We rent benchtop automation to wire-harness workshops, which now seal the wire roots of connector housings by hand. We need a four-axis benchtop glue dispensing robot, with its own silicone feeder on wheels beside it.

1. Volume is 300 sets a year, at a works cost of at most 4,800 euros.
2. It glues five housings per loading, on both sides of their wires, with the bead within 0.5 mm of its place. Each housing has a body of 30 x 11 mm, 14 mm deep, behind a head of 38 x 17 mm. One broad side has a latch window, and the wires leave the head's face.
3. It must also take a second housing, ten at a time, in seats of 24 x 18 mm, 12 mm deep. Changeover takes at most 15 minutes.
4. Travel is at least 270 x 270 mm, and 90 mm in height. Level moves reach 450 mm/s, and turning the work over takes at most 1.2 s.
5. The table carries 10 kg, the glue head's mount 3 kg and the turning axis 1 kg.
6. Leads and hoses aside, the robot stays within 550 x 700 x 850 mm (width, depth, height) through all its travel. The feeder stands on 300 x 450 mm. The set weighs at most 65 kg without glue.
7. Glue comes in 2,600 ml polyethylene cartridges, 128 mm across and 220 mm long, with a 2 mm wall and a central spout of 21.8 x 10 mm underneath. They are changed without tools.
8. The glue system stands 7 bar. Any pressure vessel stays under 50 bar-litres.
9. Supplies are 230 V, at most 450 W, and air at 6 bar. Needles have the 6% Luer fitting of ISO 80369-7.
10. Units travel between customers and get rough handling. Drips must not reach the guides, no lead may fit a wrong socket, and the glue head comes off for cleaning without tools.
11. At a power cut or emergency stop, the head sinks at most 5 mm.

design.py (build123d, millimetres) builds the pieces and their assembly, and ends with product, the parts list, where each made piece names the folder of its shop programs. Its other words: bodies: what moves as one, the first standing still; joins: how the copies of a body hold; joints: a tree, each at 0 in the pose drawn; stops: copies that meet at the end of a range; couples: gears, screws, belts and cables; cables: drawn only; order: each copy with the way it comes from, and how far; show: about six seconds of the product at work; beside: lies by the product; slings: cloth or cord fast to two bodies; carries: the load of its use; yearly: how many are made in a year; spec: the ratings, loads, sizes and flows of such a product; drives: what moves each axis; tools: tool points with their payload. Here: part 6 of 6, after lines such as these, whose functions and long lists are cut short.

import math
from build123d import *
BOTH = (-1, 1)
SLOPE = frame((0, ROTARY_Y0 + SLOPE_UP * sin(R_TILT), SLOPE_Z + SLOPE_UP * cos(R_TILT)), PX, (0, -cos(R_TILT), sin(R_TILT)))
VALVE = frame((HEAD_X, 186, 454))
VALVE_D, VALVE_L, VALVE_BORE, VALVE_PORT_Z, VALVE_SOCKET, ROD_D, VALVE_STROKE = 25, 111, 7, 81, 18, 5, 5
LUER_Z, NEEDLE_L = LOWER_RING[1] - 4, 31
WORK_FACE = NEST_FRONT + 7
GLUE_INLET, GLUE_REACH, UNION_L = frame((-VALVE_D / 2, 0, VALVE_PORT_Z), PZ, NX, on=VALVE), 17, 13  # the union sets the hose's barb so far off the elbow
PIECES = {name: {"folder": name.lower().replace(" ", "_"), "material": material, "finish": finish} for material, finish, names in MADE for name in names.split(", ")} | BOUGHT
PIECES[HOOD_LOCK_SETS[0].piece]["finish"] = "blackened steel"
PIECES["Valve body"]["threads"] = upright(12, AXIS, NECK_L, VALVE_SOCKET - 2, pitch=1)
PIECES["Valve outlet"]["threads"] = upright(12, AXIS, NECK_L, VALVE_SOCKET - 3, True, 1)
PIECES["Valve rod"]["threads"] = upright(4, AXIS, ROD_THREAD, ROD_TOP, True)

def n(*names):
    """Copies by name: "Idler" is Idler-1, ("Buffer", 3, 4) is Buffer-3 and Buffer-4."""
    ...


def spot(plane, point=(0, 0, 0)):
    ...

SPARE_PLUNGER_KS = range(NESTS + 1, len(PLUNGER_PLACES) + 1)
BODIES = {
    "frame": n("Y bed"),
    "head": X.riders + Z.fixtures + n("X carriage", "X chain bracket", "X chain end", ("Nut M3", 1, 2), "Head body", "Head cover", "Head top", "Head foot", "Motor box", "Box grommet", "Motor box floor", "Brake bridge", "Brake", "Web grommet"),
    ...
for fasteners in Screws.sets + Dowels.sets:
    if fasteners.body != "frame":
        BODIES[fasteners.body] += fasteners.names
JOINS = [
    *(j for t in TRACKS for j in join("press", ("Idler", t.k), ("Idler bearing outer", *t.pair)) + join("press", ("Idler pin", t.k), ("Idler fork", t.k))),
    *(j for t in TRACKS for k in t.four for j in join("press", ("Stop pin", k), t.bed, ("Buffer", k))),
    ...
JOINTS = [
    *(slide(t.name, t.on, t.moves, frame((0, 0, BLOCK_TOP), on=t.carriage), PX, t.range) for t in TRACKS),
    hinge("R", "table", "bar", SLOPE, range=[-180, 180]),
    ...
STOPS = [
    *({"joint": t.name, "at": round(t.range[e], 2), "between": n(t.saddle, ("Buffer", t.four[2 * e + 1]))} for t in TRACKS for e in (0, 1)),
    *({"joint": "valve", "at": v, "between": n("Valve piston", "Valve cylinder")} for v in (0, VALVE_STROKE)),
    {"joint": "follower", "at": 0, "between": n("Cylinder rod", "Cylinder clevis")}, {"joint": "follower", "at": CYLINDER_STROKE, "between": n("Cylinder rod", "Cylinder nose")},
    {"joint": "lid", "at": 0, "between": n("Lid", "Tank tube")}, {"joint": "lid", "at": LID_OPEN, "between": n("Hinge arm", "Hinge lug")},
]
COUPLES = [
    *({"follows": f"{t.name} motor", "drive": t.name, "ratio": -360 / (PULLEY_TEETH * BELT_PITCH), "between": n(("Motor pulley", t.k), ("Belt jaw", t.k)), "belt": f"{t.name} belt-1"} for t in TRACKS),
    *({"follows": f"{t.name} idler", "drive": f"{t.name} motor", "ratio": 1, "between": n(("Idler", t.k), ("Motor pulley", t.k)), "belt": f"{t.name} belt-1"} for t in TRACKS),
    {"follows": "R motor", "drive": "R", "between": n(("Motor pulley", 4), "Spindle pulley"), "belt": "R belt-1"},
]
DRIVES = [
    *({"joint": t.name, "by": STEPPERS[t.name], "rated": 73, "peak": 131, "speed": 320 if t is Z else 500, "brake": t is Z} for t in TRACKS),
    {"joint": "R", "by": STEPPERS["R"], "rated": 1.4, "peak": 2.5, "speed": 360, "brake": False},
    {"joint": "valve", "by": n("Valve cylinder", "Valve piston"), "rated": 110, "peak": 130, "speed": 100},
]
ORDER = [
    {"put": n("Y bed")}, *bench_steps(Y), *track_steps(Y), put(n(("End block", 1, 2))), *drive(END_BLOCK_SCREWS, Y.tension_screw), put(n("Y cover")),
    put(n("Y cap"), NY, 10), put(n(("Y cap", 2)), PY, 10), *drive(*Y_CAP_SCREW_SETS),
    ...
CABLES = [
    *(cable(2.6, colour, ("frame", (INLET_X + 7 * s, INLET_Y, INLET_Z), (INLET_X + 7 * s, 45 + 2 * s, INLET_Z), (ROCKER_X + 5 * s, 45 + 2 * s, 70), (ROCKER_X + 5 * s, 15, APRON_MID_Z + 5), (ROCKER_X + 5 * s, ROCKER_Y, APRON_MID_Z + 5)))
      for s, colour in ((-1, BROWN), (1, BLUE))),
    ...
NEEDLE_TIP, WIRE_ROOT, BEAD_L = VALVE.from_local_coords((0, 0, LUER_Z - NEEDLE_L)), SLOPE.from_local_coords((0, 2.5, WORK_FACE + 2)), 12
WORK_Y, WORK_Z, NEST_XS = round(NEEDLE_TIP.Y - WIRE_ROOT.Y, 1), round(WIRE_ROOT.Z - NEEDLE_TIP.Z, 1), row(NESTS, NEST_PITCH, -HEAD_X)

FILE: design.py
def beads(way):
    """Down at the first nest, at 100 mm/s at most; the valve is open across each row of wires and shut between them; up at the last."""
    moves = [({"X": x + way * s * BEAD_L / 2, "valve": VALVE_STROKE * (s > 0)}, 0.15) for x in NEST_XS[::way] for s in BOTH]
    return [({"Z": WORK_Z}, 1.25), *moves[1:], ({"valve": 0}, 0.1), ({"Z": 0}, 0.4)]


SHOW = [{"move": move, "seconds": seconds} for move, seconds in (({"Y": WORK_Y, "X": NEST_XS[0] - BEAD_L / 2}, 0.7), *beads(1), ({"R": 180}, 0.9), *beads(-1), ({"R": 0}, 0.9), ({"Y": 0, "X": 0}, 0.7))]

product = {
    "name": "Four-axis benchtop glue dispensing robot",
    "yearly": 300,
    "pieces": PIECES,
    "bodies": BODIES,
    "joins": JOINS,
    "joints": JOINTS,
    "stops": STOPS,
    "couples": COUPLES,
    "drives": DRIVES,
    "tools": [{"on": "Needle-1", "at": spot(VALVE, (0, 0, LUER_Z - NEEDLE_L)), "payload_kg": 3}, {"on": "Nest strip-1", "at": spot(SLOPE, (0, 0, WORK_FACE)), "payload_kg": 1}],
    "slings": [["X chain-1", "frame", "head"], ["Y chain-1", "frame", "table"]],  # cable chains, which roll link by link between their bolted ends
    "cables": CABLES,
    "order": ORDER,
    "show": SHOW,
    "beside": n("Spare bar", ("Plunger", *SPARE_PLUNGER_KS), ("Plunger ball", *SPARE_PLUNGER_KS)),
    "carries": [{"on": n("Table"), "newtons": 100}],
    "spec": {"grams": 58000, "volts": 230, "watts": 450, "loads": [{"in": "Tank tube-1", "bar": 7}],
             "flows": [{"of": "silicone glue", "bar": 6, "in": spot(GLUE_INLET, (33 + UNION_L, 0, GLUE_REACH)), "out": spot(VALVE, (0, 0, LUER_Z - 6)), "open": {"valve": VALVE_STROKE}, "shut": {"valve": 0}, "bore": 0.8}]},
}
